Subject: Twin-thruster underwater scooter

Hello,

We make components for dive brands, with our own toolroom and assembly hall, and now want a complete product: a modular twin-thruster underwater scooter that tows a snorkeller or diver by the hands. We plan 10,000 a year. The tools will run here for years, so wherever a part is needed on both sides, we would like left and right to be the same part.

Each thruster must push with 39 N while the scooter is held still, on 400 W for the two together. It should run at least 12 minutes at full power. Our chargers suit a 21.6 V lithium-ion pack. Divers fly with the pack in the cabin, so it must come out by hand and stay under 100 Wh.

It will be used in the sea down to 30 m, sealed to IP68, among sand, sun and the odd knock against a ladder. Please keep it within 450 mm across, 230 mm front to back and 190 mm high, and under 3 kg with the pack. In sea water it should weigh no more than 0.5 kg.

For packing, what the diver holds must come off the drive unit without tools. People will do this on a wet boat, with salt on everything. We need off and two speeds, set with a gloved hand. The motors may run only while the diver squeezes, and must stop within a second of letting go. A test finger 12 mm thick and 80 mm long must not touch a blade from any side.

Finally, it must carry a 0.2 kg action camera on the usual mount: three fingers 3 mm thick with 3.2 mm gaps, ends rounded to 15 mm, and an M5 screw.

Could you send us a design?

Regards,
Product manager

## Design

**What has to stay dry**

The thrust is 2 × 39 N = 78 N, and the diver's hands hold all of it. At 30 m the sea adds 0.3 MPa. That pressure decides the architecture. A sealed body would have flat flanks of about 173 by 87 mm, each loaded with 0.3 × 15,000 = 4.5 kN. So I let the body and handlebar flood, and seal only three boxes: the battery, a housing for the drive electronics, and a transmitter in the handlebar.

**Where the thrusters go**

A duct round an 84 mm propeller comes to about 95 mm outside. Two stacked ducts would take 189 mm, which uses up the 190 mm height before there is anything to hold. I set them side by side, with the battery and electronics between them in a body 72 mm wide.

The diver trails behind, so I toe the ducts by 6 degrees and the jets spread. One metre behind the propeller, a jet's centreline is then about 209 mm from the middle instead of 104. This costs half a per cent of the forward thrust.

Grips fixed outside the ducts would put hand loads into the parts that guard the blades. I use a gull-wing handlebar that arches over the ducts and joins only the body's back.

**Motor and propeller**

A dry motor needs a rotating seal that works in sand at 3 bar. I flood the motor instead: an outrunner with an epoxy-coated stator, driving the propeller directly. At 0.45 N m and 3,000 rpm it gives 141 W at the shaft. At 200 rpm per volt that speed takes 15 V of the 21.6 V. The torque constant is 0.048 N m/A, so the current is 9.4 A. The motor is rated at 0.45 N m, with 0.7 N m at peak, so the held-still case uses its full continuous rating.

Two water-lubricated plastic bushes carry a 6 mm shaft of 316 steel. Thrust passes through a lapped washer onto the rear bush: 39 N on about 79 mm² is 0.5 MPa. The rotor hub is glass-filled PBT moulded round the shaft, which leaves no second metal there to corrode against.

The three-bladed propeller has 75 mm pitch. Its tips clear the duct by 1.3 mm. The duct hangs from one pylon, so a knock could close that gap. A tongue on the rear duct therefore stands in a groove of the pylon's fairing, with 0.25 mm of play each side.

**Keeping fingers out**

The duct's side has 24 lengthwise bars with gaps that narrow to under 10 mm, and the outlet grille's gaps are under 9 mm, so a 12 mm finger enters neither. The inlet has to stay open for flow, with eight struts. Their front edges lie within the first 9 mm, so an 80 mm finger ends at about 89 mm. The first blade edge is at about 96 mm.

**The pack**

Six cells of 3.6 V in series give 21.6 V. The 100 Wh limit allows 4.6 Ah, so one string of 4.5 Ah 21700 cells fits: 97.2 Wh. At 400 W they deliver 18.5 A, against a cell rating of 45 A.

Loose cells behind a gasket would rely on a seal that the user opens on a beach. I make the pack a sealed unit: a sawn length of ribbed aluminium extrusion with two glued polycarbonate caps. Silicone potting leads the cells' heat to the case. A reed switch keeps the poles dead unless a magnet in the bay or the charger closes it. The cover swings open 122 degrees about the nose and the pack pulls forward off its plug.

**A joint that works wet**

The handlebar slides onto a T-rail. Under way its slot's closed end bears on the rail's neck: 78 N on about 43 mm², or 1.8 MPa. The thrust line runs 54 mm below this contact, which gives 78 × 0.054 = 4.2 N m. Over the rail's 90 mm that is a couple of at least 47 N. A sprung catch with two teeth stops the bar sliding off forwards.

Electrical contacts here would be mated wet and salty every time. I send the trigger signal magnetically at 125 kHz. The skin depth in sea water is then about 0.7 m, and the receiver is 80 mm away, so no wire crosses the joint. Each trigger moves a magnet past a sealed reed switch. The motors run only while the code arrives.

The speed knob also works through the wall. It is 48 mm across, scalloped for gloves, and has three detents 30 degrees apart. Its magnet acts on Hall switches inside, so no shaft pierces the housing.

**The dry housing and its leads**

The housing is clear flame-retardant polycarbonate, which lets the gauge lamps show. Its lid is a 3 mm aluminium plate, with the transistors on one face and water on the other. If the bridges lose 3 per cent, or 12 W, the four gap pads (about 1 K/W together) add 12 K. Pressure bends the lid to 0.29 × 0.3 × 52²/3² = 26 MPa, roughly doubled at its central hole. The alloy yields near 190 MPa.

The motor leads run unbroken through each pylon to a potted gland with an O-ring. Slack in the fairing lets the motor hang outside its pod during assembly.

**Materials and tools**

At 10,000 a year the solid plastic parts are injection moulded, mostly with 2.4 mm walls and 0.5 to 1 degree of draft. The yellow body parts are ASA, for the sun. Pylons, ducts, propellers and handlebar shells are 30 per cent glass-filled nylon, for stiffness. Sliding catches and triggers are acetal. Shafts and motor bases are turned, and the heat plate is stamped.

The thrusters are symmetrical about their mid-height, so one pylon, front ring and cage serve both sides. The triggers, catches and glands do too. So does the propeller, as both motors turn the same way. A mirrored pair would cancel their torques, which add up to 0.9 N m, but that is under 3 N at grips some 340 mm apart. Only the grip pads are handed. May they stay a pair?

A moulded closed-cell foam float fills the spare room in the handlebar. I estimate that the whole scooter displaces 2.3 litres, which leaves 2.7 − 2.3 × 1.025 = 0.34 kg in the sea.

**Building and servicing it**

The dry housing is closed, leak-tested with its two cable ports blanked off, then lowered into the body shell. Top plate, knob, glands, pylons and motors follow, then propellers and cages, then the pack and its cover. The handlebar is built separately and slid on last. The display face is taped, so it peels off to reach the knob's snap ring.

**Check against the brief**

- Size: met, 406 × 207 × 171 mm against 450 × 230 × 190.
- Mass: estimated 2.7 kg against 3 kg; to be weighed.
- Weight in the sea: estimated 0.34 kg; to be tested.
- 39 N from each thruster on 400 W: to be tested in a tank.
- Running time: 97.2/400 h = 14.6 minutes on nominal capacity; the usable 12 minutes are to be tested.
- Pack: met, 21.6 V and 97.2 Wh of the 100 allowed, out by hand. The UN 38.3 tests for flying are still to be done, and your chargers need a plug with 4 mm pins and a magnet, which isn't in the model yet.
- 30 m and IP68: to be tested; I propose a 4.5 bar proof.
- Handlebar off without tools: met, as the catch presses 3 mm down and the bar slides off forwards; wet, salty hands to be tried.
- Off and two speeds: met; glove use to be tried.
- Running only while squeezed, and stopping within a second: to be tested.
- Sand, sun and salt: to be tested.
- Knocks: not met from above or below; to be tested once the duct is stiffer.
- Test finger: met at inlet, sides and outlet.
- Camera mount: sizes met; the three fingers are 3.0 mm thick and 3.2 mm apart at the pivot, with 15 mm ends and an M5 hole. The buckle's snap is to be tested with 0.2 kg.
- Same parts left and right: met except for the grip pads.
- 10,000 a year: not shown yet; the processes suit it, but cycle times, cavities and assembly hours have to be worked out, and tools proved.

These weak spots stay open. The tongue guards best against sideways knocks; from above or below, I estimate that about 90 N brings the duct onto the blade tips. That is only 3.4 times the scooter's weight, which a ladder easily exceeds, so the pylon's arm and the front ring must be stiffer; how much has to be worked out, and it may narrow the inlet. Sand will wear the open bushes, and the magnets run only 0.5 mm from the stator: a wear test must set the bushes' life, and harder ones go in if it is short. The welded transmitter and glued pack cannot be opened for new cells, and the float is glued over the transmitter. May packs and handlebars be replaced whole?

The model that follows still has the softer duct mounting, which must change before release.

design.py (build123d, millimetres) builds the pieces and their assembly, and ends with product, the parts list, where each made piece names the folder of its shop programs. Its other words: bodies: what moves as one, the first standing still; joins: how the copies of a body hold; joints: a tree, each at 0 in the pose drawn; after: joints that move first; holds_by: the pair that keeps a setting, or hand, or load; lifted: off the floor for this move; stops: copies that meet at the end of a range; followers: pushed along until they touch; springs: their two ends; cables: drawn only; order: each copy with the way it comes from, and how far; show: about six seconds of the product at work; comes_out: pulls right out; yearly: how many are made in a year; spec: the ratings, loads, sizes and flows of such a product; drives: what moves each axis; tools: tool points with their payload; balances: it walks, flies, swims or balances. Part 1 of 3:

FILE: design.py
"""Twin-thruster underwater scooter: x along the span (left side +x), nose toward -y, z up."""
import math
from bisect import bisect
from functools import cache

from build123d import *


WALL = 2.4  # moulded shells
DRAFT = 1.0
LEAST_DRAFT = 0.7  # deep cores, ribs and bosses
SLIP = 0.25  # play between mouldings that slide on each other
SIDES = (1, -1)  # left, right
PILOT = {2.2: 1.75, 2.9: 2.3, 3.5: 2.8}  # cored holes for thread-forming screws
CLEAR = {2.2: 2.5, 2.9: 3.3, 3: 3.4, 3.5: 4.1}

# Body
BODY_HALF, NOSE_Y, TAIL_Y, BELLY_Z, BACK_Z = 36, -97, 97, 2, 100
AXIS_Z = 47.7  # thrusters, root fairings and knob
# Corners of the hull: y, z on the centre band, half width of that band, y, z on the flank, length of the blend
HULL = [(NOSE_Y, 21, 25.5, -82, 21, 7), (-58, BELLY_Z, 30, -56, 6.5, 3), (85, BELLY_Z, 30, 83, 6.5, 3), (TAIL_Y, 14, 30, 91, 15, 3),
        (TAIL_Y, 82.5, 30, 91, 80, 2), (69, BACK_Z, 30, 67, 94, 2), (-51, BACK_Z, 29, -43, 93, 11), (-74, 88, 27, -66, 78, 7), (NOSE_Y, 68.5, 25.5, -82, 65, 1.5)]
SEAM_Z, DECK_Y, BAY_END_Y = 84.5, -53, 28  # the top plate's seam
TOP_SEAM = [(-78, 98), (-65, 78), (DECK_Y, SEAM_Z), (80, SEAM_Z), (88, 79), (110, 79), (110, 120), (-78, 120)]  # it runs on round nose and tail, so that the cores draw
HINGE_Y, HINGE_Z, KNUCKLE_R, KNUCKLE_HALF = -91.2, 66.3, 5.5, 24
HINGE_PIN_D, LUG_T, LUG_X = 5, 2.5, (5.5, 25.5)
HINGE_PIN_HALF, HINGE_TAPPED, HINGE_DRILLED = LUG_X[1] + LUG_T / 2 + 0.2, 7.5, 9.5
COVER_TOP, COVER_END_Y, SILL_Z, SEAM_GAP = 61.3, 66, 8, 0.3
COVER_SEAM = [(-110, -5), (COVER_END_Y, -5), (COVER_END_Y, SILL_Z), (27, SILL_Z), (22, 26.5), (-57.2, 26.5, 21), (-57.2, 54.5), (-63, COVER_TOP), (-110, COVER_TOP)]
COVER_SWING = 122
VENT_W, VENT_PITCH, VENT_LEAN, VENT_TOP, VENT_FIRST_Y, FIRST_VENT_Z, VENTS = 4.2, 7.3, 22, 81.5, -48.5, 58, 17
VENT_DEPTH, TAIL_VENT_DEPTH, LINING_X, MID_WALL, TAIL_WALL = 2.4, 1.7, 31.8, 3, 2.7  # the upper vents are blind; the last two are shallower, so that the core draws
NOSE_VENT = [(-75, 64, 1), (-62.5, 64, 1), (-55, VENT_TOP, 0.8)]
TAIL_VENT = [(66.4, 64, 0.8), (76.5, 64, 0.8), (75.5, VENT_TOP, 0.8), (73.5, VENT_TOP, 0.8)]
LOW_VENT_Y, LOW_VENT_Z, LOW_VENTS = -25, (18.5, 24.5), 7
GROOVE_PITCH, GROOVE_W, GROOVES, GROOVE_Y, DRAIN_Y = 11.4, 2.4, 5, (-40, 61), (-50, -40)
FRONT_FOOT, REAR_FOOT, FOOT_D, TAIL_DRAIN, TAIL_DRAIN_D = (23, -55), (27, 73), 4, (31.2, 70), 2
DECK_SCREW_X, DECK_SCREW_Y, DECK_SEAT_Z, DECK_BOSS_Z, DECK_NOTCH = 27, (-29, -11, 16), 86, 88.5, (16, 13)
BAY_RIB_PITCH, BAY_RIBS, BAY_RIB_T, BAY_GUSSET, BEAM_H, RUNNER_X = 9, 9, 2.6, 3.5, 7, 18  # ribs round the battery bay, and the battery's runners
TAIL_FRAME = [(18, 11), (28.6, 16), (29, 30), (35, 30)]  # half the inner edge of a frame in the tail box, under the dry housing
DECK_SCREWS = [(s * DECK_SCREW_X, y) for s in SIDES for y in DECK_SCREW_Y]
WING = [(28, -48), (64.5, -33, 5), (71.5, 27, 6), (44, 47.5, 30), (35.5, 65, 5), (28, 68)]  # strap wings
WING_SLOT = [(45, -21, 3), (55.5, -19, 3), (60, 22, 3), (45, 24, 3)]
WING_TOP = [(0, 97.8), (32, 97.8), (80, 87.4)]
RAIL_Y, RAIL_NECK, RAIL_HEAD, RAIL_Z = (-36, 54), 11, 15, (103, 106)  # T-rail, half widths
BAR_HALF, BAR_Y, BAR_Z, BAR_CORNER, BAR_TRAVEL = 23, (71, 82), (87, 100.1), 5, 3  # rail catch
TOOTH_X, TOOTH_Y, TOOTH_TOP = (17.5, 21.5), (58.5, 63), 102.4
CATCH_Y, CATCH_Z, CATCH_L, CATCH_H, CATCH_TRAVEL = 47.5, 17.5, 20, 9.4, 3  # cover catches
CATCH_NECK, CATCH_SPRING_END, BOLT_X, BOLT_NOSE_Y, BOLT_LEAD_IN = (41, 47), 57, (30.2, 32.7), 35.5, 1.2
KNOB_R, KNOB_FACE_Y, KNOB_SCALLOPS, KNOB_SWING = 24, 110, 10, 60
LENS_R, LENS_T, GAUGE_R = 17.5, 2.2, 7
KNOB_TRACK_R, KNOB_BOSS_D, BALL_D, DIMPLE_D, DETENT_SEAT_Y = 19.3, 7, 4, 3, 104.5  # magnet, stops and detent
KNOB_LEDGE_Y, KNOB_CLIP = 105.9, (33.9, 29.5, 0.8)  # retaining ring: outside, bore, thickness

# Thruster: z runs aft from the inlet's lip, x points outboard
LIP_X, LIP_Y, TOE = 92.8, -67, 6
DUCT = [(45.3, 0), (47.3, 66), (45.7, 135)]  # the barrel's arc: radius, station
DUCT_L, RING_L, THROAT_R, SOCKET_R = DUCT[-1][1], 27.5, 43.1, 44.9
NOSE_R, NOSE_AT, STRUTS = 20, 16, 8
NOSE_SCREW_R, NOSE_SEAT, STRUT_TAIL = 12, 14.5, [(NOSE_R, 15.5), (34, 9.5), (THROAT_R, 8.5)]
SLOTS, SLOT_RAMP, BARS, BAR_T = (38.5, 97), 35, 24, 2.4
TONGUE, TONGUE_R, TONGUE_T = (SLOTS[1] + 0.5, 106), 50.6, 2.4  # on the cage, in a groove of the fairing: it keeps a knocked duct off the blades
FINGER_X, FINGER_W, BARB = 5.9, 8, 0.75  # the cage's snap fingers
GRILLE, GRILLE_RINGS, SPOKES, GRILLE_HUB_R = [(8, 118), (THROAT_R, 127)], (18, 26.5, 36), 8, 8.5
POD_R, POD, POD_WEB, POD_END = 21, (17, 35.5), 2.5, 80
ARM = [(7.5, -10, 9.95), (35, -10, 9.95), (35, 10, 9.95), (7.5, 10, 9.95)]  # section: station, height, radius
FAIRING_Y, FAIRING_R, FAIRING_LEAN, FAIRING_CROWN = (-56, 85), 20, 7.5, 80
FAIRING_PLAN = [(-54.5, 0), (-48.3, 9), (-48.3, 107), (-54, 128), (-72, 147.5)]  # its outer face: x, station
FAIRING_SCREWS = [(-14, 42.5), (44, 48.5)]  # y, x of the seat on the shell's boss
FAIRING_SCREW_Z, FAIRING_FLOOR = 10.5, 2.5
BLADES, PROP_R, PROP_PITCH, PROP_AT, BLADE_HALF_ANGLE = 3, 42, 75, 104.5, 46  # the tips run inside the closed rear band
HUB_R, HUB, NUT_AT = 11, (84, 115), 109
BLADE = [(6, 5, 3.4), (11, 8.8, 3), (18, 11.8, 2.6), (27, 13, 2.2), (36, 13.2, 1.8), (43, 13, 1.5)]  # distance from the axis, half width, thickness
# Flooded outrunner
SHAFT_D, SHAFT, SHAFT_THREAD, SHAFT_PLAY, RING_PLAY = 6, (20.5, 117), 108, 0.04, 0.06
KNURL_D, KNURL, KEY_GROOVE, KEY_DEPTH = 6.04, (72, 77.5), (78.5, 80.5), 0.4  # under the rotor's hub: the knurl takes the torque, the groove the thrust
BASE_D, BASE, TUBE_D, TUBE_END, CAP_GROOVE = 37.5, (30, 41), 11, 69, 38
BUSH_D, BUSH_L, BUSH_FLANGE, BUSH_T = 8, 8, 12, 1
STATOR_D, STACK, TEETH, MAGNETS, ROTOR_D, ROTOR, RING_WALL, HUB_HOLE_D = 28, (45, 66), 12, 14, 35, (44, 74), 1.3, 6
ROTOR_HUB, ROTOR_BOSS_D, ROTOR_BOSS_END, ROTOR_RIBS, CAP_HOLE_D = (71.05, 77), 11, 83, 6, 14.4
DRIVE_PIN_AT, DRIVE_PIN_D, COLLAR = 94, 2.5, (20.85, 28.85)
THRUST_WASHER = (12, 6.1, 1)  # outside, bore, thickness
GROOVE_WIDTH, GROOVE_DEPTH, FLAT_LENGTH, FLAT_DEPTH, EDGE = 2, 0.5, 5, 0.5, 0.3
LEAD_X, LEAD_D, LEAD_BEND, LEAD_HOLE_D, LEAD_BOSS = -12.5, 2, 6, 8, (33, 43.2)  # the stator's leads leave a potted boss, which stands in a hole of the base
LEAD_WINDOW, ARM_END = (20.3, 29.3, -6.2, 6.2, 2), NOSE_R + 2.8  # from the pod into the arm: stations, heights, radius

# Handlebar. Front outlines of the top, the parting and the underside: x, z, radius
BAR_TOP = [(55, 148.6, 38), (114, 175.3, 39.8), (230, 82.5, 0)]
BAR_PARTING = [(54, 124.5, 34), (113, 154, 30), (190, 91, 15), (230, 78, 0)]
BAR_BOTTOM = [(52, BACK_Z + SLIP, 34), (114, 138.5, 18), (181.5, 77, 14), (230, 77, 0)]
GRIP_DROOP, GRIP_SWEEP = 39.3, 30
# Stations round half the plan: x, y at the parting, at the top's edge, at the underside's edge; the band's height above and below
STATIONS = [(0, -53, 0, -37, 0, -44, 7, 7), (24, -53, 24, -37, 24, -44, 7, 7), (46, -53, 45, -38, 46, -42, 7, 7), (70, -55, 68, -44, 70, -42.5, 7, 7),
            (94, -58.5, 92, -50, 93, -46, 7, 7), (110, -60, 109, -53, 107, -46.5, 7, 7), (123, -58.5, 123, -53.5, 118, -42.5, 7.5, 7.5), (136, -52.5, 137, -47.5, 128, -35, 8, 8),
            (160, -35, 160, -31.5, 148, -18, 8, 8), (180, -19.5, 179.5, -16.5, 165, -3.5, 8, 7), (193, -8.5, 192, -5.5, 180, 3, 7, 6), (200.5, 2, 198, 3, 189, 8.5, 7, 5),
            (203, 13, 200, 12, 192.5, 14, 7, 4.5), (200.5, 24, 198, 20, 190.5, 19, 7, 5), (191, 29, 191, 22.5, 182, 20.5, 7, 6), (178, 24.5, 178, 16, 167.5, 15, 8, 7),
            (158, 12.5, 156, 2.5, 149.5, 3.8, 8, 8), (140, 1, 136, -8, 133, -6, 8, 8), (127, -4.5, 123, -12, 123, -10.5, 7.5, 7.5), (115, -3.5, 111, -11, 112, -11.5, 7, 7),
            (103, 7, 100, -4, 98, -3, 7, 7), (90, 25, 88, 10, 82, 12.5, 7, 7), (73, 48, 72, 29, 64, 35.5, 7, 7), (55, 72, 54, 46, 48, 60, 7, 7),
            (41, 87, 40, 54, 35, 73, 7, 7), (24, 92.5, 22, 56, 20, 72, 7, 7), (0, 93, 0, 56, 0, 70, 7, 7)]
BAND_LEAN = 0.07  # the band leans away from the parting all round, also on the grips
BLOCK = [(27, -72, 9), (42.5, -50, 6), (42.5, 56, 5), (28, 76, 5)]  # raised centre block, half its plan
BLOCK_BELOW = [(29, -75, 11), (42, -50, 6), (42, -20, 3)]
BLOCK_TOP_Z, NOSE_PARTING, SLOPE = 150.5, [(-69.5, 110.5), (-55, BAR_PARTING[0][1])], [(-67, 123), (-38.5, 150.5)]
STRAP_SLOT = [(-19.5, 77.5, 2.5), (19.5, 77.5, 2.5), (19.5, 84, 2.5), (-19.5, 84, 2.5)]
PAD_T, PAD_X, PAD_NOTCH = 2.2, 45, [(166, -40), (166, -17, 4), (180, 1, 4), (194, -20)]
DIMPLE_PITCH, PAD_DIMPLE = 4.5, (2, 0.35)  # grip texture: across, deep
PANEL, PANEL_T = [(24, -36.5, 3), (24, 49, 4), (15, 55, 3), (12, 63, 3)], 4
BAR_SCREWS = [(96, -49), (172, -12), (161, 4.5), (84, 17), (31, -36), (33, 56)]
BAR_RIBS = [(62, -52, 60), (108, -58, 1)]  # x, from y, to y
BOSS_DROP, BOSS_FLOOR = 3.5, 2.5
GRIP_DRAIN = (187, 14)  # the handlebar floods, and drains at each grip's lowest point
FLOAT_GAP, FLOAT_WEB, LEAD_WAY = 0.7, 5.2, [(20, 34), (38, 30), (62, 12), (85, -12), (108, -32)]  # the float in the handlebar, and its grooves for the triggers' leads
TRIGGER_NOTCH = [(96, -70), (96, -43.7), (105, -43.7, 2), (105, -29), (112, -29), (139, -11), (156.5, -11), (166, -6.7, 2), (177.5, -6.7, 5), (177.5, -70)]  # its room for a trigger's frame, switch and lead
# Trigger: x runs out along the grip, y forward, z square to the grip's parting
TRIGGER_AT, PIVOT, TRIGGER_R, TRIGGER_HALF, TRIGGER_SWING = (136, -52), (-7.5, -7), 42, 5, 18
FRAME_X, FRAME_Y, FRAME_HALF, FRAME_WALL, RIDGE_Y = (-13.5, 36), (-23, 1.2), 7, 1.7, -12
HEEL, TRIGGER_BEVEL = (-21.5, -14), 0.8  # the heel's sole rests on the frame's front face
SPRING_X, SPRING_SEAT_Y, TAIL_END, REED_X, REED = 5, -7, -2, 29.5, (5, 4, 12)
TRIGGER_MAGNET = (TRIGGER_R - 3.8, TAIL_END + 5.5)  # radius and angle about the pivot
# Camera buckle: y runs up the block's slope, z square to it. Action-camera fingers: 3 thick, 3.2 apart, 15 round, M5
SHOE_AT_Y, SHOE_Y, SHOE_HALF, SHOE_FLOOR, SHOE_H = -55, (-7, 21.5), 22, 1.8, 7
PRONG_T, PRONG_GAP, PRONG_R, PRONG_AT, BUCKLE_HALF, BUCKLE_T = 3, 3.2, 7.5, (5, 17.5), 15, 2.8

# Dry housing and battery: z runs aft as the product's y, y is up from the knob's axis. Inside
PLATE, ROOM, ROOM_R, HOUSING_WALL, HOUSING_END = (45, 48), (25, 27), 10, 3, 93.6
FLANGE_OUT, SEAL_OUT, SEAL_CORD, EARS, EAR_R = 5.5, 2.6, 2, [(s * 23.5, t * 33.2) for s in SIDES for t in SIDES], 4.8
FLANGE_T, EAR_BOSS_D, EAR_BOSS_H = 3.4, 7.4, 9
SPIGOT_R, SPIGOT_END, HOUSING_SCREWS = 15.5, KNOB_FACE_Y - LENS_T, [(s * 17.7, t * 7) for s in SIDES for t in SIDES]
CATCH_SEAT = (29.7, BAR_Z[0] - BAR_TRAVEL - AXIS_Z)  # floor and rim of the rail catch's spring seat
PORT_Y, PORT_D, PORT_FACE, PORT_BOSS_D, PORT_SEAL = 65, 15.2, 31.5, 21.4, (15, 1.5)  # for the glands of the motors' leads
SEAL_SEAT_D, SEAL_SEAT_X = 17.4, PORT_FACE - 2.2
GLAND, GLAND_FLANGE_T, GLAND_EAR, GLAND_EAR_D, WELL_D, WELL_FLOOR = (26, 38.5), 2, 12.5, 5.6, 11, 29.5  # along x
PHASE_PLUG, PHASE_POLE_PITCH = (2.7, 6, 6), 3.5  # half width, half length and depth of the plug's and the socket's body
BOARD_T, BOARD_GAP, BOARD_SCREW_Y, PIN_X, FET_X = 1.6, 2.5, 13.5, 5, (11, 20)
PHASE_X, PHASE_PITCH, PHASE_HOLE, PAD_HALF, BOARD_HALF, MAIN_LEAD_Y = 15.5, 11, 1.9, 2.3, (24, 26), -20.5
RECEIVER = [(13.5, -2, 2), (13.5, 11.5, 1), (21.5, 11.5, 2), (21.5, 23.5, 6)]  # half the receiver board
RECEIVER_AT, RECEIVER_SCREW, RECEIVER_LEAD_Y = 85.2, (17.5, 17.5), (9, 1.8)  # its plugs: from the main board, to the display
DISPLAY_R, DISPLAY_AT, DISPLAY_SCREW_X, DISPLAY_LEAD_Y = 12.5, 99.5, 9.4, -8
SOCKET_FLANGE_R, SOCKET_FLOOR, SOCKET_SEAL, PLATE_HOLE = 19.6, 42, (32, 1.5), 18
PLUG_R, PLUG_TIP, DRAIN_SLOT, POLE_WELL_D, POLE_FLOOR = 10.8, 41.7, 4, 8, 34.4  # each pole lies at the floor of a well of its own
PLUG_SEAL, PLUG_SEAL_AT, LIP_PRESS = (POLE_WELL_D, 5, 2.1), 36.4, 0.15  # U-ring: outside, bore, length; its lip stays in the well over the latched battery's end play
PIN_D, PIN_TIP, PIN_FLANGE_D, PIN_FLANGE, PIN_SHANK_D, PIN_END = 4, 29.5, 7.2, (35.5, 36.3), 3, 53.3
SLEEVE_D, SLEEVE_FLANGE, SLEEVE_END, POLE_PAD, POLE_LEAD_D = 5.5, (7, 0.8), 26, (15, 4.3), 2.8
BAY_MAGNET, BAY_MAGNET_AT, PACK_REED = (11, 11), 35.4, (11, 20.2)  # the magnet closes the pack's reed switch: out of its bay the pack's poles are dead
BATTERY_Z, BATTERY_HALF, BATTERY, CASE = 44, (28.5, 36.5), (-67, 35), (-61, 31.5)
CASE_ROOM, CASE_GROOVES, CASE_GROOVE_PITCH, BEVEL_RIBS, BEVEL_RIB_PITCH = (23.3, 34.5, 6), 14, 4.4, (9, 6), 5.5
CAP_PILOT, CAP_SPIGOT, CAP_GAP, CAP_CORD, CAP_T = 1, 6.8, 1.15, 1.5, 2.8  # lengths in the case; the gap holds an O-ring and, behind it, elastic polyurethane glue
VALVE_Y, VALVE_D, VALVE_STEM, VALVE_HOLES = -20.5, 9, 2.5, (2.9, 1.3)  # relief valve; radius and size of its four holes
CELL_D, CELL_L, CELL_PITCH, CELL_END, HOLDER_RING, HOLDER_POST = 21.2, 70.2, 22.4, 16.5, 7, 6  # 21700 cells
CAPSULE, CAPSULE_Y, CAPSULE_Z, CAPSULE_EAR_X = (24.5, 37), 8, (109, 126), 29  # the handlebar's transmitter: its tub
WELD_RIDGE = (0.8, 0.5)  # the lid's energy director: base, height
LID_Z = (CAPSULE_Z[1] + WELD_RIDGE[1], CAPSULE_Z[1] + WELD_RIDGE[1] + WALL)
LEAD_SEAL = (8, 5, 4)  # round each sensor socket's neck: outside, bore, length
SENSOR_PORT_D, SENSOR_PORT_Z, SENSOR_PLUG_H = 7, LID_Z[1] + LEAD_SEAL[2] + 0.5, 6
REMOTE_BOARD, REMOTE_BOARD_Y, REMOTE_BOARD_Z, REMOTE_SCREW = (21, 15), 18, 116, (17, -8)
CHARGE_PIN, SENSOR_PAD, REMOTE_CELL, REMOTE_CELL_Y, REMOTE_CELL_PAD = (3, 10), (14, 8), (20, 31.5, 6), -18, (1.7, -11.8)
PORT_MAGNET_X, PORT_SKIN, CHARGE_COLLAR = 8.5, 1, (11, 4, 2)  # magnetic charging port; its collar inside: half length, half width, height
PACK_BOARD, PACK_TAPS = (22.5, 33.5), [(0, -30.5), (0, 30.5), (19.5, -11)]

UP = (Align.CENTER, Align.CENTER, Align.MIN)
FLANK = Plane.YZ  # sketches in y, z that run along x
FRONT = Plane.XZ  # sketches in x, z that run along -y


def outline(points):
    """A face in XY through corners (x, y) or (x, y, radius)."""
    spots, arcs = [Vector(p[0], p[1]) for p in points], []
    for k, p in enumerate(points):
        here = spots[k]
        back, on = (spots[k - 1] - here).normalized(), (spots[(k + 1) % len(spots)] - here).normalized()
        radius, half = (p[2] if len(p) > 2 else 0), math.radians(back.get_angle(on)) / 2
        reach = radius / math.tan(half)
        arcs.append((here + back * reach, here + (back + on).normalized() * (radius / math.sin(half) - radius) if radius else None, here + on * reach))
    edges = []
    for (a, middle, b), (following, _, _) in zip(arcs, arcs[1:] + arcs[:1]):
        if middle is not None:
            edges.append(Edge.make_three_point_arc(a, middle, b))
        if (following - b).length > 1e-5:
            edges.append(Edge.make_line(b, following))
    face = Face(Wire(edges))
    return face if face.normal_at().Z > 0 else -face


def inset(points, by):
    """The same corners, with every side moved inward."""
    spots, moved = [Vector(p[0], p[1]) for p in points], []
    hand = math.copysign(1, sum(a.cross(b).Z for a, b in zip(spots, spots[1:] + spots[:1])))
    for k, p in enumerate(points):
        a, b = (spots[k] - spots[k - 1]).normalized(), (spots[(k + 1) % len(spots)] - spots[k]).normalized()
        shift = Vector(-a.Y - b.Y, a.X + b.X) * (hand * by / (1 + a.dot(b)))
        radius = p[2] if len(p) > 2 else 0
        moved.append((p[0] + shift.X, p[1] + shift.Y, radius and max(radius - by * math.copysign(1, hand * a.cross(b).Z), 0.2)))
    return moved


def box(x0, x1, y0, y1, radius=0):
    return [(x0, y0, radius), (x1, y0, radius), (x1, y1, radius), (x0, y1, radius)]


def centred(half_x, half_y, radius=0):
    return box(-half_x, half_x, -half_y, half_y, radius)


def both(half):
    """A whole outline from its half on +x."""
    return [*half, *[(-p[0], *p[1:]) for p in reversed(half) if p[0]]]


def slope(degrees):
    return math.tan(math.radians(degrees))


def prism(points, start, end, draft=0.0, on=Plane.XY):
    """An outline drawn from start to end along the plane's normal; it narrows toward end by the draft."""
    first = on.offset(start) * outline(points)
    if not draft:
        return Solid.extrude(first, on.z_dir * (end - start))
    last = on.offset(end) * outline(inset(points, abs(end - start) * slope(draft)))
    return Solid.make_loft([first.outer_wire(), last.outer_wire()], ruled=True)


def peg(d, start, end, draft=0.0, at=(0, 0), on=Plane.XY):
    """A round boss or core pin of diameter d at start, which narrows toward end by the draft."""
    foot = Plane(on.from_local_coords((*at, start)), x_dir=on.x_dir, z_dir=on.z_dir * math.copysign(1, end - start))
    length = abs(end - start)
    return Solid.make_cone(d / 2, d / 2 - length * slope(draft), length, foot) if draft else Solid.make_cylinder(d / 2, length, foot)


def turned(points):
    """A section (radius, z) turned about z."""
    return Solid.revolve(Plane.XZ * outline(points), 360, Axis.Z)


def pair(shape):
    """A feature and its mirror image across x = 0."""
    return [shape, shape.mirror(Plane.YZ)]


def cut(tools):
    add(tools, mode=Mode.SUBTRACT)


def keep(shape):
    add(shape, mode=Mode.INTERSECT)


def stadium(half_x, half_y):
    return centred(half_x, half_y, min(half_x, half_y) - 0.01)


def polar(radius, degrees):
    return radius * math.cos(math.radians(degrees)), radius * math.sin(math.radians(degrees))


# ---------------------------------------------------------------- handlebar
def under_points(profile):
    return both([*profile, (profile[-1][0], 0)])


@cache
def under(profile, lift=0.0):
    """All that lies below one of the handlebar's front outlines."""
    return prism(inset(under_points(profile), -lift), -150, 150, on=FRONT)


@cache
def samples(profile):
    edges = outline(under_points(profile)).edges()
    return sorted({(round(p.X, 4), p.Y) for e in edges for p in (e @ (k / 40) for k in range(41)) if p.Y > 1 and p.X < profile[-1][0] - 1})


def height(profile, x):
    """Height and gradient of a front outline at x."""
    table = samples(tuple(profile))
    k = bisect(table, (x,))
    (x0, z0), (x1, z1) = table[k - 1], table[k]
    return z0 + (z1 - z0) * (x - x0) / (x1 - x0), (z1 - z0) / (x1 - x0)


def tangents(points):
    ring = [Vector(-points[1].X, points[1].Y, points[1].Z), *points, Vector(-points[-2].X, points[-2].Y, points[-2].Z)]
    return [((b - a).normalized() + (c - b).normalized()).normalized() for a, b, c in zip(ring, ring[1:], ring[2:])]


def loop(points):
    """A closed curve through the stations on +x and their mirror images."""
    run = [0.0]
    for a, b in zip(STATIONS, STATIONS[1:]):
        run.append(run[-1] + math.dist(a[:2], b[:2]))
    ways = [Vector((points[1].X - points[0].X) / run[1], 0, 0), Vector((points[-1].X - points[-2].X) / (run[-1] - run[-2]), 0, 0)]
    half = Edge.make_spline(points, ways, parameters=run, scale=False)
    return Wire([half, half.mirror(Plane.YZ)])


@cache
def wing(side, wall=0.0):
    """The gull wing above (1) or below (-1) its parting, and a little past it: a band, a crowned chamfer and the top or underside. With wall: the room inside."""
    face = BAR_TOP if side > 0 else BAR_BOTTOM
    rim = [Vector(s[0], s[1], height(BAR_PARTING, s[0])[0]) for s in STATIONS]
    rows = []
    for s, p, along in zip(STATIONS, rim, tangents(rim)):
        out = Vector(along.Y, -along.X, 0).normalized()
        band = Vector(0, 0, side) + out * min(-BAND_LEAN, -side * height(BAR_PARTING, p.X)[1] * out.X)
        x, y = s[2:4] if side > 0 else s[4:6]
        crease, edge = p + band * s[6 if side > 0 else 7], Vector(x, y, height(face, x)[0])
        chord = edge - crease
        crown = out * (min(-chord.dot(out) * 0.12, 1.8) * min(abs(chord.Z) / 12, 1))
        rows.append([p - band * 3, crease, *(crease + chord * t + crown * (4 * t * (1 - t)) for t in (0.55, 1.1))])
    loops = [list(c) for c in zip(*rows)]
    if wall:
        for k, ways in enumerate([tangents(c) for c in loops]):
            for i, (row, along) in enumerate(zip(rows, ways)):
                normals = [along.cross(row[j + 1] - row[j]).normalized() * side for j in (max(k - 1, 0), min(k, 2))]
                shift = (normals[0] + normals[1]) * (wall / (1 + normals[0].dot(normals[1])))
                loops[k][i] = row[k] - shift
        for i, (row, along) in enumerate(zip(rows, tangents(rim))):
            out = Vector(along.Y, -along.X, 0).normalized()
            for k in (0, 1):  # the band keeps its draft inside too
                was, now = row[k], loops[k][i]
                loops[k][i] = now - out * max(0.0, (now - was).dot(out) + 0.8 * wall)
    past, crease, middle, edge = (loop(c) for c in loops)
    near, far = (loop([Vector(p.X, p.Y, 125 + way * side * (75 + wall)) for p in c]) for way, c in ((-1, loops[0]), (1, loops[3])))
    faces = [Face(near), Face(far), *Shell.make_loft([near, past, crease], True).faces(), *Shell.make_loft([crease, middle, edge]).faces(), *Shell.make_loft([edge, far], True).faces()]
    blank = Solid(Shell(faces)).fix()
    return blank & under(tuple(face), -wall) if side > 0 else blank - under(tuple(face), wall)


def block_profile(lift=0.0):
    """The centre block from the side."""
    side = [(-76, 108), *SLOPE, (52, BLOCK_TOP_Z, 30), (90, 141), (90, 60), (-76, 60)]
    return prism(inset(side, -lift), -60, 60, on=FLANK)


@cache
def block(side, wall=0.0):
    """The centre block above or below the parting. With wall: the room inside."""
    if side < 0:
        chin = [(-80, 108.6), (-53, BACK_Z + SLIP), (0, BACK_Z + SLIP), (0, 140), (-80, 140)]
        plan = inset(both(BLOCK_BELOW), wall - 3 * slope(12))
        return prism(plan, BAR_PARTING[0][1] + 3, BACK_Z - 1, 12) & prism(inset(chin, wall), -60, 60, on=FLANK)
    return prism(inset(both(BLOCK), wall - 3 * slope(2)), NOSE_PARTING[0][1] - 3, BLOCK_TOP_Z + 2, 2) & block_profile(-wall)


@cache
def below_parting(lift=0.0):
    """All that lies below the seam between the handlebar's shells; the seam dips round the centre block's nose."""
    (y0, z0), (y1, z1) = NOSE_PARTING
    dip = [(-160, z0 + lift), (y0, z0 + lift), (y1, z1 + lift), (y1, 160), (-160, 160)]
    return under(tuple(BAR_PARTING), lift) - prism(dip, -44, 44, on=FLANK)


def trigger_plane(side):
    down, sweep = math.radians(GRIP_DROOP), math.radians(GRIP_SWEEP)
    out = Vector(side * math.cos(down), 0, -math.sin(down))
    along, forward = out * math.cos(sweep) + Vector(0, math.sin(sweep), 0), out * math.sin(sweep) - Vector(0, math.cos(sweep), 0)
    return Plane((side * TRIGGER_AT[0], TRIGGER_AT[1], height(BAR_PARTING, TRIGGER_AT[0])[0]), x_dir=along, z_dir=along.cross(forward))


def frame_section(tip_radius=0.0):
    """The trigger frame from the front. Its ends are pointed, so that both shells draw off it."""
    (x0, x1), point = FRAME_X, FRAME_HALF * slope(38)
    return [(x0 - point, 0, tip_radius), (x0, -FRAME_HALF), (x1, -FRAME_HALF), (x1 + point, 0, tip_radius), (x1, FRAME_HALF), (x0, FRAME_HALF)]


def frame_ridge(grow=0.0):
    y, z = RIDGE_Y, FRAME_HALF
    section = [(y - 2.4, -z + 0.5), (y - 1.3, -z - 1.5), (y + 1.3, -z - 1.5), (y + 2.4, -z + 0.5)]
    ridge = prism(inset(section, -grow), FRAME_X[0] + 2 - 20 * grow, FRAME_X[1] - 2 + 20 * grow, on=FLANK)
    return [ridge, ridge.mirror(Plane.XY)]


@cache
def frame_seats():
    """The room that the two trigger frames take out of the shells."""
    seat = prism(inset(frame_section(), -0.05), -8, 26, on=FRONT).fuse(*frame_ridge(0.05))
    return [trigger_plane(s) * seat for s in SIDES]


def boss_face(x):
    return height(BAR_PARTING, x)[0] - BOSS_DROP


def bar_screws():
    return [(s * x, y) for s in SIDES for x, y in BAR_SCREWS]


def bar_ribs(side):
    """Cross ribs at the bends, and the ribs that cradle each trigger frame."""
    ribs = []
    for x, y0, y1 in BAR_RIBS:
        edge = height(BAR_PARTING, x)[0] + side * 3
        ribs += pair(prism(box(x - 0.55, x + 0.55, y0 - 6, y1 + 6), edge, edge + side * 26, -LEAST_DRAFT))
    for along in (-4, 24):
        x, y, z = trigger_plane(1).from_local_coords((along, RIDGE_Y, -side * FRAME_HALF))
        ribs += pair(prism(box(x - 0.65, x + 0.65, y - 6, y + 5), z - side * 4, z + side * 16, -LEAST_DRAFT))
    return ribs


def strap_tube(side, wall):
    rim = BAR_PARTING[0][1]
    return prism(inset(STRAP_SLOT, 0.6 - wall), rim - side * 0.01 * (wall < 1), rim + side * 26, -2)


@cache
def half_shell(side):
    skin = wing(side) + block(side)
    skin = skin - below_parting() if side > 0 else skin & below_parting()
    return skin - wing(side, WALL) - block(side, WALL)


@cache
def half_room(side):
    """A shell's room, out to the middle of its wall: bosses and ribs end there."""
    return wing(side, WALL / 2) + block(side, WALL / 2)


def bar_pilots(grow=0.0):
    return [peg(PILOT[2.9] + 0.05 + 2 * grow, boss_face(abs(x)) - grow, height(BAR_TOP, abs(x))[0] - 3.2 + grow, 0.5, (x, y)) for x, y in bar_screws()]


def make_upper_shell():
    bosses = [peg(5.8, boss_face(abs(x)), boss_face(abs(x)) + 34, -LEAST_DRAFT, (x, y)) for x, y in bar_screws()]
    with BuildPart() as shell:
        add(half_shell(1))
        add(half_room(1) & Compound([*bosses, *bar_ribs(1), strap_tube(1, 1.8)]))
        cut([*bar_pilots(), strap_tube(1, 0), *frame_seats()])
    return shell.part


def screw_well(x, y, grow=0.0):
    seat = boss_face(abs(x)) - BOSS_FLOOR
    return peg(6 + 2 * grow, seat + grow, seat - 24, -LEAST_DRAFT, (x, y))


def rail_slot(grow=0.0):
    """The T-slot's neck, and its mouth at the tail."""
    neck, head = RAIL_NECK + SLIP, RAIL_HEAD + SLIP
    return prism(inset(both([(neck, RAIL_Y[0] - 0.05, 2), (neck, 64), (head + 0.2, 68), (head + 0.2, 80, 1)]), -grow), BACK_Z - 1, RAIL_Z[1] + 3 + grow, 0.55)


def tooth_windows():
    return pair(prism(inset(box(*TOOTH_X, *TOOTH_Y), -SLIP), BACK_Z - 4, BACK_Z + 4))


def grip_drain(grow=0.0):
    sole = height(BAR_BOTTOM, GRIP_DRAIN[0])[0]
    return peg(3 + 2 * grow, sole + 2 * WALL, sole - 2, -DRAFT, GRIP_DRAIN)


def make_lower_shell():
    floor, ear = BACK_Z + SLIP + WALL - 0.5, (CAPSULE_EAR_X, CAPSULE_Y)
    tubes = [peg(9.2, boss_face(abs(x)) + 0.8, boss_face(abs(x)) - 28, -LEAST_DRAFT, (x, y)) for x, y in bar_screws()]
    bearers = pair(prism(box(RAIL_HEAD + 1, RAIL_HEAD + 2.3, RAIL_Y[0] - 3, RAIL_Y[1]), CAPSULE_Z[0], floor, -DRAFT))  # stiffen the slot and carry the transmitter
    with BuildPart() as shell:
        add(half_shell(-1))
        add(half_room(-1) & Compound([*tubes, *bar_ribs(-1), strap_tube(-1, 1.8), *bearers, *pair(peg(6, CAPSULE_Z[1] - WALL, floor, -LEAST_DRAFT, ear))]))
        cut([*(screw_well(x, y) + peg(CLEAR[2.9], boss_face(abs(x)) - 3, boss_face(abs(x)), at=(x, y)) + peg(6, boss_face(abs(x)), boss_face(abs(x)) + 1, -20, (x, y)) for x, y in bar_screws()),
             *pair(peg(PILOT[2.9] + 0.05, CAPSULE_Z[1] - WALL, floor + 1, 0.5, ear)), strap_tube(-1, 0), rail_slot(), *tooth_windows(), *frame_seats(), *pair(grip_drain())])
    return shell.part


def float_pockets():
    """From below: room for the transmitter and for the rail."""
    x, y = (half + 1 for half in CAPSULE)
    return [prism(box(-x, x, CAPSULE_Y - y, CAPSULE_Y + y, 5), BACK_Z, LID_Z[1] + 1), prism(centred(RAIL_HEAD + 3.5, 100), BACK_Z, CAPSULE_Z[0] + 1.2)]


def float_grooves():
    """From above: a groove for each trigger's lead."""
    way = prism([*((x - 1, y - 2.5) for x, y in LEAD_WAY), *((x + 1, y + 2.5) for x, y in LEAD_WAY[::-1])], BACK_Z, 180)
    return pair(way - under(tuple(BAR_PARTING), -3))


def make_float():
    """Rigid closed-cell polyurethane, which bears 8 bar. It fills the flooded handlebar, and takes most of the scooter's weight in the sea."""
    wall, floor, (x, y) = WALL + FLOAT_GAP, BACK_Z + SLIP + WALL, SENSOR_PAD
    plugs_y = CAPSULE_Y + REMOTE_BOARD_Y + y
    with BuildPart() as foam:
        add(wing(1, wall) & wing(-1, wall))
        add(prism(box(-41, 41, -39, 62, 1), floor, floor + 2))  # its sole, which is glued to the lower shell
        cut([*float_pockets(), *float_grooves()])
        for rib, _, _ in BAR_RIBS:
            middle = height(BAR_PARTING, rib)[0]
            cut([slot for s in SIDES for slot in pair(prism(box(rib - 1.5, rib + 1.5, -80, 80), middle + s * FLOAT_WEB / 2, middle + s * 40))])
        ways = [box(-5, x + 8, plugs_y - 5, plugs_y + 5, 4), box(0, BAR_SCREWS[-1][0], STRAP_SLOT[0][1] - 3, 100), TRIGGER_NOTCH, box(CAPSULE[0] - 4, CAPSULE_EAR_X + 5.5, CAPSULE_Y - 5.5, CAPSULE_Y + 5.5, 3)]
        notches = [box(u - 5.3, u + 5.3, v - math.copysign(5.3, v), math.copysign(100, v), 5) for u, v in BAR_SCREWS]
        cut([tool for way in (*ways, *notches) for tool in pair(prism(way, 60, 180))])
    return foam.part


def pad_dimples():
    """Staggered rows of shallow cones, square to the pad's face."""
    plan = (outline([s[2:4] for s in STATIONS]) - outline(box(-1, PAD_X, -80, 90)) - outline(PAD_NOTCH)).face()
    (across, deep), x, cones, rows = PAD_DIMPLE, PAD_X + 3.5, [], 0
    while x < STATIONS[12][2]:
        z, gradient = height(BAR_TOP, x)
        normal = Vector(-gradient, 0, 1).normalized()
        for k in range(-14, 14):
            spot = Vector(x, (k + rows % 2 / 2) * DIMPLE_PITCH)
            if plan.is_inside(spot) and plan.outer_wire().distance_to(spot) > 3.4:
                cones.append(Solid.make_cone(0, across, 2 * deep, Plane(spot + Vector(0, 0, z) + normal * (PAD_T - deep), z_dir=normal)))
        x, rows = x + DIMPLE_PITCH * math.sin(math.radians(60)) * normal.Z, rows + 1
    return cones


@cache
def make_left_pad():
    """Dimpled grip and wing pad."""
    edge = [Vector(s[2], s[3]) for s in STATIONS]
    rings = []
    for rise, draw in ((-0.6, 0.2), (PAD_T + 0.6, 2.2)):
        points = []
        for p, along in list(zip(edge, tangents(edge)))[1:-1]:
            spot = p + Vector(-along.Y, along.X) * draw
            z, gradient = height(BAR_TOP, spot.X)
            points.append(Vector(spot.X, spot.Y, z) + Vector(-gradient, 0, 1).normalized() * rise)
        rings.append(points)
    run = [0.0]
    for a, b in zip(edge[1:-2], edge[2:-1]):
        run.append(run[-1] + (b - a).length)
    rings = [[Vector(p.X, p.Y, 60) for p in rings[0]], *rings, [Vector(p.X, p.Y, 190) for p in rings[1]]]
    wires = [Wire([Edge.make_spline(r, parameters=run), Edge.make_line(r[-1], r[0])]) for r in rings]
    with BuildPart() as pad:
        add(Solid.make_loft(wires, ruled=True))
        keep(under(tuple(BAR_TOP), PAD_T))
        cut(under(tuple(BAR_TOP)))
        cut([prism(box(0, PAD_X, -80, 90), 100, 180), prism(PAD_NOTCH, 100, 180)])
        cut(pad_dimples())
    return pad.part


def make_right_pad():
    with BuildPart() as pad:
        add(make_left_pad())
        mirror(about=Plane.YZ, mode=Mode.REPLACE)
    return pad.part


def make_centre_panel():
    with BuildPart() as panel:
        add(prism(inset(both(PANEL), -1.2), BLOCK_TOP_Z - 4, BLOCK_TOP_Z + PANEL_T + 1, 16))
        keep(block_profile(PANEL_T))
        cut(block_profile())
    return panel.part


def wide(points, half, bevel=0.0):
    """A trigger's outline, drawn to both sides of its parting, with its edges bevelled."""
    if not bevel:
        return prism(points, 0, half, DRAFT) + prism(points, 0, -half, DRAFT)
    edge = (half - bevel) * slope(DRAFT)
    levels = [(half, edge + 0.6 * bevel), (half - bevel, edge)]
    return Solid.make_loft([(Pos(0, 0, z) * outline(inset(points, by))).outer_wire() for z, by in (*levels, (0, 0), *((-z, by) for z, by in levels[::-1]))], ruled=True)


def about_pivot(radius, degrees):
    x, y = polar(radius, degrees)
    return PIVOT[0] + x, PIVOT[1] + y


def tail_arc(radius, start, end):
    """Corners that give an arc about the trigger's pivot, with a short straight at each end."""
    half, straight = (end - start) / 2, 1.2
    return [about_pivot(radius, start), (*about_pivot(radius / math.cos(math.radians(abs(half) - straight)), start + half), radius - 0.2), about_pivot(radius, end)]


def make_trigger():
    heel, knuckle = (HEEL[0], FRAME_Y[1] + 0.02), 54.5
    magnet = about_pivot(*TRIGGER_MAGNET)
    with BuildPart() as trigger:
        bar = [(-5.5, 14.2, 44), (heel[0], heel[1] + 2.4, 0.6), (*heel, 0.6), (HEEL[1], heel[1], 0.6), (HEEL[1], heel[1] + 2.9), (-4.5, 11.9, 30)]
        tail = [*tail_arc(TRIGGER_R - 2.8, knuckle - 3.3, TAIL_END), *tail_arc(TRIGGER_R - 0.3, TAIL_END, knuckle)[:2], (*about_pivot(TRIGGER_R - 0.25, knuckle), 1)]
        add(wide([*bar, *tail], TRIGGER_HALF, TRIGGER_BEVEL))
        add(wide([*tail_arc(TRIGGER_R - 2, TAIL_END + 3, knuckle - 2), *tail_arc(TRIGGER_R - 6, knuckle - 2, TAIL_END + 3)], 1.2))  # the tail's rib
        add(wide(box(PIVOT[0] - 1.1, PIVOT[0] + 1.1, PIVOT[1], 10), TRIGGER_HALF - 0.2))  # lug
        add(wide(box(PIVOT[0], SPRING_X + 4, SPRING_SEAT_Y, SPRING_SEAT_Y + 3), TRIGGER_HALF - 0.3))  # spring arm
        add(wide([PIVOT, (SPRING_X + 3, SPRING_SEAT_Y + 2), (1, 6, 6), (11, 22), (PIVOT[0], 10.4)], 1.3))  # web
        for end in (TRIGGER_HALF, -TRIGGER_HALF):
            add([peg(8, 0, end, DRAFT, PIVOT), peg(7.4, 0, end, DRAFT, magnet)])
        add(peg(3.6, -SPRING_SEAT_Y - 0.5, -SPRING_SEAT_Y + 2.5, 8, (SPRING_X, 0), FRONT))
        cut([peg(3.3, -6, 6, at=PIVOT), Pos(*magnet, -2) * make_magnet(4, 4), peg(2.4, -6, 6, at=magnet)])  # the magnet is moulded in between two pins, and magnetised along z afterwards
    return trigger.part


def frame_room(grow=0.0):
    return prism(inset(frame_section(4), FRAME_WALL - 0.25 - grow), -FRAME_Y[1] - 0.01 - 20 * grow, -FRAME_Y[0] - FRAME_WALL + grow, 0.55, FRONT)


def make_trigger_frame():
    """The raised slot round a trigger: it carries the pin, the spring's seat and the reed switch."""
    back = FRAME_Y[0]
    with BuildPart() as frame:
        add(prism(frame_section(4), -FRAME_Y[1], -back, on=FRONT))
        chamfer(frame.faces().sort_by(Axis.Y)[-1].edges(), 0.5)
        add(frame_ridge())
        cut(frame_room())
        add(peg(3.6, -back - FRAME_WALL + 0.5, -back - FRAME_WALL - 2.5, 8, (SPRING_X, 0), FRONT))
        cut(peg(2.95, -10, 10, at=PIVOT))
    return frame.part


def slope_plane():
    (y0, z0), (y1, z1) = SLOPE
    return Plane((0, SHOE_AT_Y, z0 + (z1 - z0) * (SHOE_AT_Y - y0) / (y1 - y0)), x_dir=(1, 0, 0), z_dir=(0, z0 - z1, y1 - y0))


def shoe_slot():
    lip = SHOE_FLOOR + BUCKLE_T + SLIP
    section = both([(BUCKLE_HALF + SLIP, SHOE_FLOOR), (BUCKLE_HALF + SLIP, lip), (BUCKLE_HALF - 2, lip), (BUCKLE_HALF - 2, SHOE_H + 1)])
    return prism(section, -SHOE_Y[1], 40, -0.55, FRONT)


def make_camera_shoe():
    with BuildPart() as shoe:
        add(prism(both([(BUCKLE_HALF + 2.5, SHOE_Y[0], 1.5), (SHOE_HALF, 7, 4), (SHOE_HALF, SHOE_Y[1], 1.5)]), 0, SHOE_H, 6))
        keep(prism(both([(SHOE_HALF + 1, 0), (SHOE_HALF - 4.5, SHOE_H)]), -30, 30, on=FRONT))
        keep(prism([(SHOE_Y[0], 0), (SHOE_Y[1], 0), (SHOE_Y[1], SHOE_H), (SHOE_Y[0] + 7, SHOE_H), (SHOE_Y[0], SHOE_FLOOR + 0.6)], -30, 30, on=FLANK))
        cut(shoe_slot())
    return shoe.part

def make_camera_buckle():
    z0, z1, end = SHOE_FLOOR, SHOE_FLOOR + BUCKLE_T, SHOE_Y[1] + 0.1
    y, z = PRONG_AT
    pitch = PRONG_T + PRONG_GAP
    with BuildPart() as buckle:
        add(prism(both([(12.5, -13, 3), (BUCKLE_HALF + 1.5, SHOE_Y[0] - 2), (BUCKLE_HALF + 1.5, SHOE_Y[0] - 0.1), (BUCKLE_HALF, SHOE_Y[0] - 0.1), (BUCKLE_HALF, end), (BUCKLE_HALF + 1.1, end), (BUCKLE_HALF + 1.1, end + 1),
                       (10.5, 35), (8.3, 34), (12.8, end), (12.8, 8, 1), (9.5, 8, 1), (9.5, 15, 3)]), z0, z1))  # tongue, spring arms and barbs
        add(prism(both([(12.3, -12.9, 3), (14.6, -8.9)]), z1, 7.5, 8))
        add(pair(prism([(12.6, end + 1), (14.9, end + 1), (10.4, 34.9), (8.4, 34)], z1, 8.5, 3)))  # finger tabs
        for x in (-pitch, 0, pitch):
            blade = prism([(-9.5, z1), (y + PRONG_R + 0.4, z1), (y + PRONG_R, z + PRONG_R, PRONG_R - 0.1), (y - PRONG_R + 2.5, z + PRONG_R, PRONG_R - 0.1)], x - 2, x + 2, on=FLANK)
            add(blade & prism(box(x - PRONG_T / 2 - 0.1, x + PRONG_T / 2 + 0.1, -20, 20), z1, z + PRONG_R + 1, 0.55))
        face = pitch + PRONG_T / 2
        add(peg(12.5, face - 0.5, face + 3, 10, PRONG_AT, FLANK))
        cut(peg(5.2, -15, 15, at=PRONG_AT, on=FLANK))
        cut(prism([tuple(a + b for a, b in zip(PRONG_AT, polar(4.68, k * 60))) for k in range(6)], face, face + 4, on=FLANK))  # keys the cap nut; the thumb screw comes with the camera
    return buckle.part


# ---------------------------------------------------------------- body
def blended(corners, blends):
    edges, ends = [], []
    for k, (p, reach) in enumerate(zip(corners, blends)):
        ends.append([p + (corners[j % len(corners)] - p).normalized() * reach for j in (k - 1, k + 1)])
    for p, (a, b), (following, _) in zip(corners, ends, ends[1:] + ends[:1]):
        edges += [Edge.make_bezier(a, p, b), Edge.make_line(b, following)]
    return Wire(edges)


@cache
def hull(wall=0.0):
    """The chamfered yellow body as one solid. With wall: the room inside."""
    band, flank = inset([r[:2] for r in HULL], wall), inset([r[3:5] for r in HULL], 0.4 * wall)
    blends = [r[5] for r in HULL]
    crease = lambda s: blended([Vector(s * (r[2] - 0.4 * wall), p[0], p[1]) for r, p in zip(HULL, band)], blends)
    side = lambda s: blended([Vector(s * (BODY_HALF - wall), p[0], p[1]) for p in flank], blends)
    return Solid.make_loft([side(-1), crease(-1), crease(1), side(1)], ruled=True)


def hull_core(start, end, wall=WALL):
    """The hull's plan, a wall smaller, as a drafted core."""
    nose, tail = HULL[0], HULL[3]
    return prism(inset(both([(nose[2], NOSE_Y), (BODY_HALF, nose[3]), (BODY_HALF, tail[3]), (tail[2], TAIL_Y)]), wall), start, end, 0.6)


def hull_room(start, end):
    return hull(WALL - 0.2) & hull_core(start, end)


def across(points, half=60):
    return prism(points, -half, half, on=FLANK)


def aft(y=0.0, z=AXIS_Z):
    """A plane that faces aft, with its y up."""
    return Plane((0, y, z), x_dir=(-1, 0, 0), z_dir=(0, 1, 0))


def fairing_outline(grow=0.0):
    return inset(box(*FAIRING_Y, AXIS_Z - FAIRING_R, AXIS_Z + FAIRING_R, FAIRING_R - 0.01), -grow)


def vent(y, z0, z1, width=VENT_W):
    """A slanted slot whose top lies at y."""
    lean = (z1 - z0) * slope(VENT_LEAN)
    return [(y - lean - width / 2, z0, 0.8), (y - lean + width / 2, z0, 0.8), (y + width / 2, z1, 0.8), (y - width / 2, z1, 0.8)]


def flank_cut(points, depth=4.5):
    return pair(prism(points, BODY_HALF + 1, BODY_HALF - depth, on=FLANK))


def hinge_notches():
    return pair(prism(box(-105, HINGE_Y + 6, 50, HINGE_Z + 6.2, 2.5), KNUCKLE_HALF, 40, on=FLANK))


def hinge_bore(start, end):
    """The pin's hole, with a groove that cores out the knuckle."""
    groove = [(HINGE_Y + y, HINGE_Z + z, 0.4) for y, z in (polar(1, -20), polar(4.5, 58), polar(4.5, 82), polar(1, 160))]
    return peg(HINGE_PIN_D + 0.1, start, end, at=(HINGE_Y, HINGE_Z), on=FLANK) + prism(groove, start, end, on=FLANK)


def bay_core():
    """From below: the battery bay, and the thicker flanks beside the dry housing."""
    return (hull_core(SILL_Z - 1, 99) & prism(box(-50, 50, -110, BAY_END_Y), 0, 110)) + (hull_core(SILL_Z - 1, 99, MID_WALL) & prism(box(-50, 50, BAY_END_Y, COVER_END_Y + SEAM_GAP), 0, 110))


def tail_core():
    """From above: the tail box. Its flanks are thicker than its end."""
    return (Pos(0, TAIL_WALL - WALL) * hull_core(SEAM_Z + 0.5, 0, TAIL_WALL)) & prism(box(-50, 50, COVER_END_Y + SEAM_GAP, 110), 0, 110)


def bay_ribs():
    return [DECK_Y + 1.5 + k * BAY_RIB_PITCH for k in range(BAY_RIBS)]


def bay_framing():
    """A lining behind the vents, and ribs that run up each flank and on across the deck: they carry the thrusters, and guide the battery sideways.."""
    guide, deck, half = BATTERY_HALF[0] + SLIP, SEAM_Z - WALL, BAY_RIB_T / 2
    (front, sill, _), low = NOSE_VENT[0], FIRST_VENT_Z - 1.6
    lining = across([(front - 2, sill - 1.6), (front + 13, sill - 1.6), (front + 16, low), (BAY_END_Y, low), (BAY_END_Y, SEAM_Z), (front - 2, SEAM_Z)]) - across(fairing_outline(0.4))
    lining &= prism(box(LINING_X, BODY_HALF + 1, -110, 110), SEAM_Z, low, 0.55)
    foot = COVER_SEAM[4][1]
    side = prism([(guide - BAY_GUSSET - 1, deck + 1), (guide, deck - BAY_GUSSET), (guide + 0.5, foot), (BODY_HALF + 1, foot), (BODY_HALF + 1, deck + 1)], -110, 110, on=FRONT)
    ribs = [side & prism(box(0, 50, y - half, y + half), deck + 1, foot, 0.52) for y in bay_ribs()]
    return pair((lining + ribs) & hull(WALL / 2))


def tail_frame():
    front = COVER_END_Y + SEAM_GAP
    return prism(both([*TAIL_FRAME, (TAIL_FRAME[-1][0], 0)]), -front, -front - WALL, on=FRONT) & prism(box(-50, 50, front, front + WALL), 0, TAIL_FRAME[-1][1], 0.52) & hull(WALL / 2)


def knob_track(degrees):
    return polar(KNOB_TRACK_R, degrees)


def knob_stop(side):
    """A block on the tail, which the knob's magnet boss meets."""
    first = KNOB_SWING / 2 + math.degrees(math.asin(KNOB_BOSS_D / 2 / KNOB_TRACK_R))
    corners = [(KNOB_TRACK_R + 2.3 * out, 90 + side * (first + on)) for out, on in ((-1, 0), (1, 0), (1, 16), (-1, 16))]
    return prism([(*polar(*corner), 0.5) for corner in corners], TAIL_Y, TAIL_Y + 3, 3, aft())


def pylon_bosses():
    return [((y, AXIS_Z + s * FAIRING_SCREW_Z), seat) for y, seat in FAIRING_SCREWS for s in SIDES]


def make_body_shell():
    margin, deck, deck_front, deck_end = across(fairing_outline(2)), SEAM_Z - WALL, DECK_Y - 1, BAY_END_Y - 3
    with BuildPart() as shell:
        add(hull())
        cut([hull(WALL - 0.2) & core for core in (bay_core(), tail_core())])
        add([*bay_framing(), tail_frame()])
        add(prism(box(-BODY_HALF + 1.5, BODY_HALF - 1.5, deck_front, deck_end), deck, SEAM_Z))
        cut([across(TOP_SEAM), across(inset(COVER_SEAM, -SEAM_GAP))])
        # hinge knuckles
        cut([across(box(-105, HINGE_Y - 3.4, 50, 75)), across(box(-105, HINGE_Y + 5, 50, HINGE_Z + 1), KNUCKLE_HALF + 1)])
        add(across([(HINGE_Y - KNUCKLE_R, HINGE_Z - KNUCKLE_R, 5.5), (HINGE_Y + 4, HINGE_Z - KNUCKLE_R, 4), (HINGE_Y + 4.3, HINGE_Z + 9.5), (HINGE_Y - KNUCKLE_R, HINGE_Z + 2.2, 4)], KNUCKLE_HALF))
        cut([*hinge_notches(), *pair(prism(box(LUG_X[0] - LUG_T / 2 - 0.5, LUG_X[0] + LUG_T / 2 + 0.5, -105, HINGE_Y + 6), 55, HINGE_Z + 6.2, 0.55)), hinge_bore(-30, 30)])
        # the deck's beams, runners that lead the battery onto its plug, seats of the top plate's screws and of the pylons, the knob's stops and rim, feet
        cut(prism(box(-DECK_NOTCH[0], DECK_NOTCH[0], DECK_NOTCH[1], BAY_END_Y + 5, 4), deck, SEAM_Z, DRAFT))  # lets the battery's socket pass
        beam, reach = both([(BODY_HALF - WALL - 0.5, SEAM_Z), (DECK_SCREW_X - 2, SEAM_Z + BEAM_H)]), BAY_RIB_T / 2 - 0.1
        add([prism(beam, -y - 2, -y + 2, on=FRONT) & prism(box(-40, 40, y - reach, y + reach), SEAM_Z, SEAM_Z + BEAM_H, DRAFT) for y in bay_ribs() if y < DECK_NOTCH[1]])
        add(pair(prism(box(RUNNER_X - 1, RUNNER_X + 1, deck_front, deck_end), deck, BATTERY_Z + BATTERY_HALF[1] + SLIP, 10)))
        add([*(peg(10.4, SEAM_Z, DECK_BOSS_Z + 0.8, 2, at) for at in DECK_SCREWS),
             *pair(prism(fairing_outline(-WALL - SLIP), BODY_HALF, BODY_HALF + 1.2, 10, FLANK) - across(fairing_outline(-WALL - 2)) - across(box(PORT_Y - PORT_BOSS_D / 2, 100, 0, 100))),
             *(boss for at, seat in pylon_bosses() for boss in pair(peg(7.2, seat, BODY_HALF, -DRAFT, at, FLANK))),
             *(knob_stop(s) for s in SIDES), aft() * turned([(KNOB_R + 0.2, TAIL_Y - 0.3), (KNOB_R + 3, TAIL_Y - 0.3), (KNOB_R + 1.2, TAIL_Y + 0.9), (KNOB_R + 0.6, TAIL_Y + 0.9)]),
             *pair(peg(FOOT_D, BELLY_Z + 0.5, 0, 5, REAR_FOOT))])
        # vents
        slots = [vent(VENT_FIRST_Y + k * VENT_PITCH, NOSE_VENT[0][1] if k else FIRST_VENT_Z, VENT_TOP) for k in range(VENTS)]
        for points in (NOSE_VENT, *slots, TAIL_VENT):
            depth = VENT_DEPTH if max(p[0] for p in points) < COVER_END_Y else TAIL_VENT_DEPTH
            cut(pair(flank_cut(points, depth)[0] - margin))
        # screw holes, windows for the glands, the tail's drains, slots of the cover catches and their springs, the spigot's hole and three detents
        cut([*(peg(6.1, SEAM_Z - 3, DECK_SEAT_Z, DRAFT, at) + peg(CLEAR[2.9], SEAM_Z, DECK_BOSS_Z, at=at) + peg(6.2, DECK_BOSS_Z, DECK_BOSS_Z + 1, -20, at) for at in DECK_SCREWS),
             *(hole for at, seat in pylon_bosses() for hole in pair(peg(PILOT[3.5], seat, BODY_HALF - 1, 0.5, at, FLANK))),
             *flank_cut([(PORT_Y + y, AXIS_Z + z, r) for y, z, r in inset(gland_flange(), -0.8)]), *pair(peg(TAIL_DRAIN_D, 0, SILL_Z, at=TAIL_DRAIN)),
             *flank_cut(box(CATCH_NECK[0], CATCH_NECK[1] + CATCH_TRAVEL, CATCH_Z - 3, CATCH_Z + 3)), *flank_cut(box(CATCH_NECK[1], CATCH_SPRING_END, CATCH_Z - 1.6, CATCH_Z + 1.6)),
             peg(2 * SPIGOT_R + 0.6, TAIL_Y - 5, TAIL_Y + 1, on=aft()), *(peg(CLEAR[2.9], TAIL_Y - 5, TAIL_Y + 1, at=at, on=aft()) for at in HOUSING_SCREWS),
             *(peg(DIMPLE_D, TAIL_Y, TAIL_Y - 0.7, 60, knob_track(270 + k * KNOB_SWING / 2), aft()) for k in (-1, 0, 1))])
    return shell.part


def make_battery_cover():
    with BuildPart() as cover:
        add(hull())
        keep(across(COVER_SEAM))
        cut(hull_room(COVER_TOP + 0.5, 0))
        inside = hull(WALL / 2)
        # hinge lugs, which run down the nose as ribs
        for x in LUG_X:
            lug = prism([(NOSE_Y + 1, 10), (HINGE_Y + 5.6, 10), (HINGE_Y + 4.7, HINGE_Z + 4.7, 4.6), (HINGE_Y - 4.8, HINGE_Z + 4.7, 4.6)], x - 3, x + 3, on=FLANK)
            lug &= prism(box(x - LUG_T / 2, x + LUG_T / 2, -110, -70), HINGE_Z + 5, 5, -0.5)
            add(pair((lug & inside) + (lug & prism(box(-50, 50, -110, 0), COVER_TOP - 0.01, 80))))
        cut(peg(HINGE_PIN_D + 0.2, -30, 30, at=(HINGE_Y, HINGE_Z), on=FLANK))
        # ribs that keep the battery plugged in and carry it
        floor, front = BATTERY_Z - BATTERY_HALF[1] - SLIP, BATTERY[0] - 0.4
        stop = across([(NOSE_Y, 0), (20, 0), (20, floor), (front, floor), (front - 0.4, 30), (NOSE_Y, 40)]) & prism(box(17, 18.1, -110, 30), 41, 0, -0.55)
        add(pair(stop & inside))
        # hooks for the catches
        top, nose = CATCH_Z + 4, BOLT_NOSE_Y
        add(pair(prism([(nose - 5.5, 4.5), (nose + 2.1, 4.5), (nose + 2.05, SILL_Z), (nose - 0.3, SILL_Z), (nose - 0.3, CATCH_Z + 0.1), (nose + 2, CATCH_Z + 0.1), (nose + 2, CATCH_Z + 1), (nose - 0.6, top), (nose - 4.5, top)], BOLT_X[0] - 0.6, BOLT_X[1] - 0.4, on=FLANK)
                 & prism(box(BOLT_X[0] - 0.6, BOLT_X[1] - 0.4, 0, 60), 4.5, top + 1, LEAST_DRAFT)))
        cut([slot for k in range(LOW_VENTS) for slot in flank_cut(vent(LOW_VENT_Y + k * VENT_PITCH, *LOW_VENT_Z))])
        with GridLocations(GROOVE_PITCH, 0, GROOVES, 1):
            cut(prism(box(-GROOVE_W / 2, GROOVE_W / 2, DRAIN_Y[0], GROOVE_Y[1], 1.1), BELLY_Z - 1, BELLY_Z + 0.6) + prism(box(-1, 1, DRAIN_Y[0] + 0.3, DRAIN_Y[1], 0.9), BELLY_Z, BELLY_Z + 3))
        add(pair(peg(FOOT_D, BELLY_Z + 0.8, 0, 5, FRONT_FOOT)))
    return cover.part


def strap_wing(wall=0.0):
    """One side wing of the top plate, or the channel under it."""
    top = prism(inset([*WING_TOP, (80, 60), (0, 60)], wall), -100, 100, on=FRONT)
    plan = prism(inset(WING, wall - 0.035 * bool(wall)), SEAM_Z - bool(wall), BACK_Z, 4)
    return (plan & top) - prism(inset(WING_SLOT, -wall), SEAM_Z - 2, BACK_Z, -2 if not wall else -3)
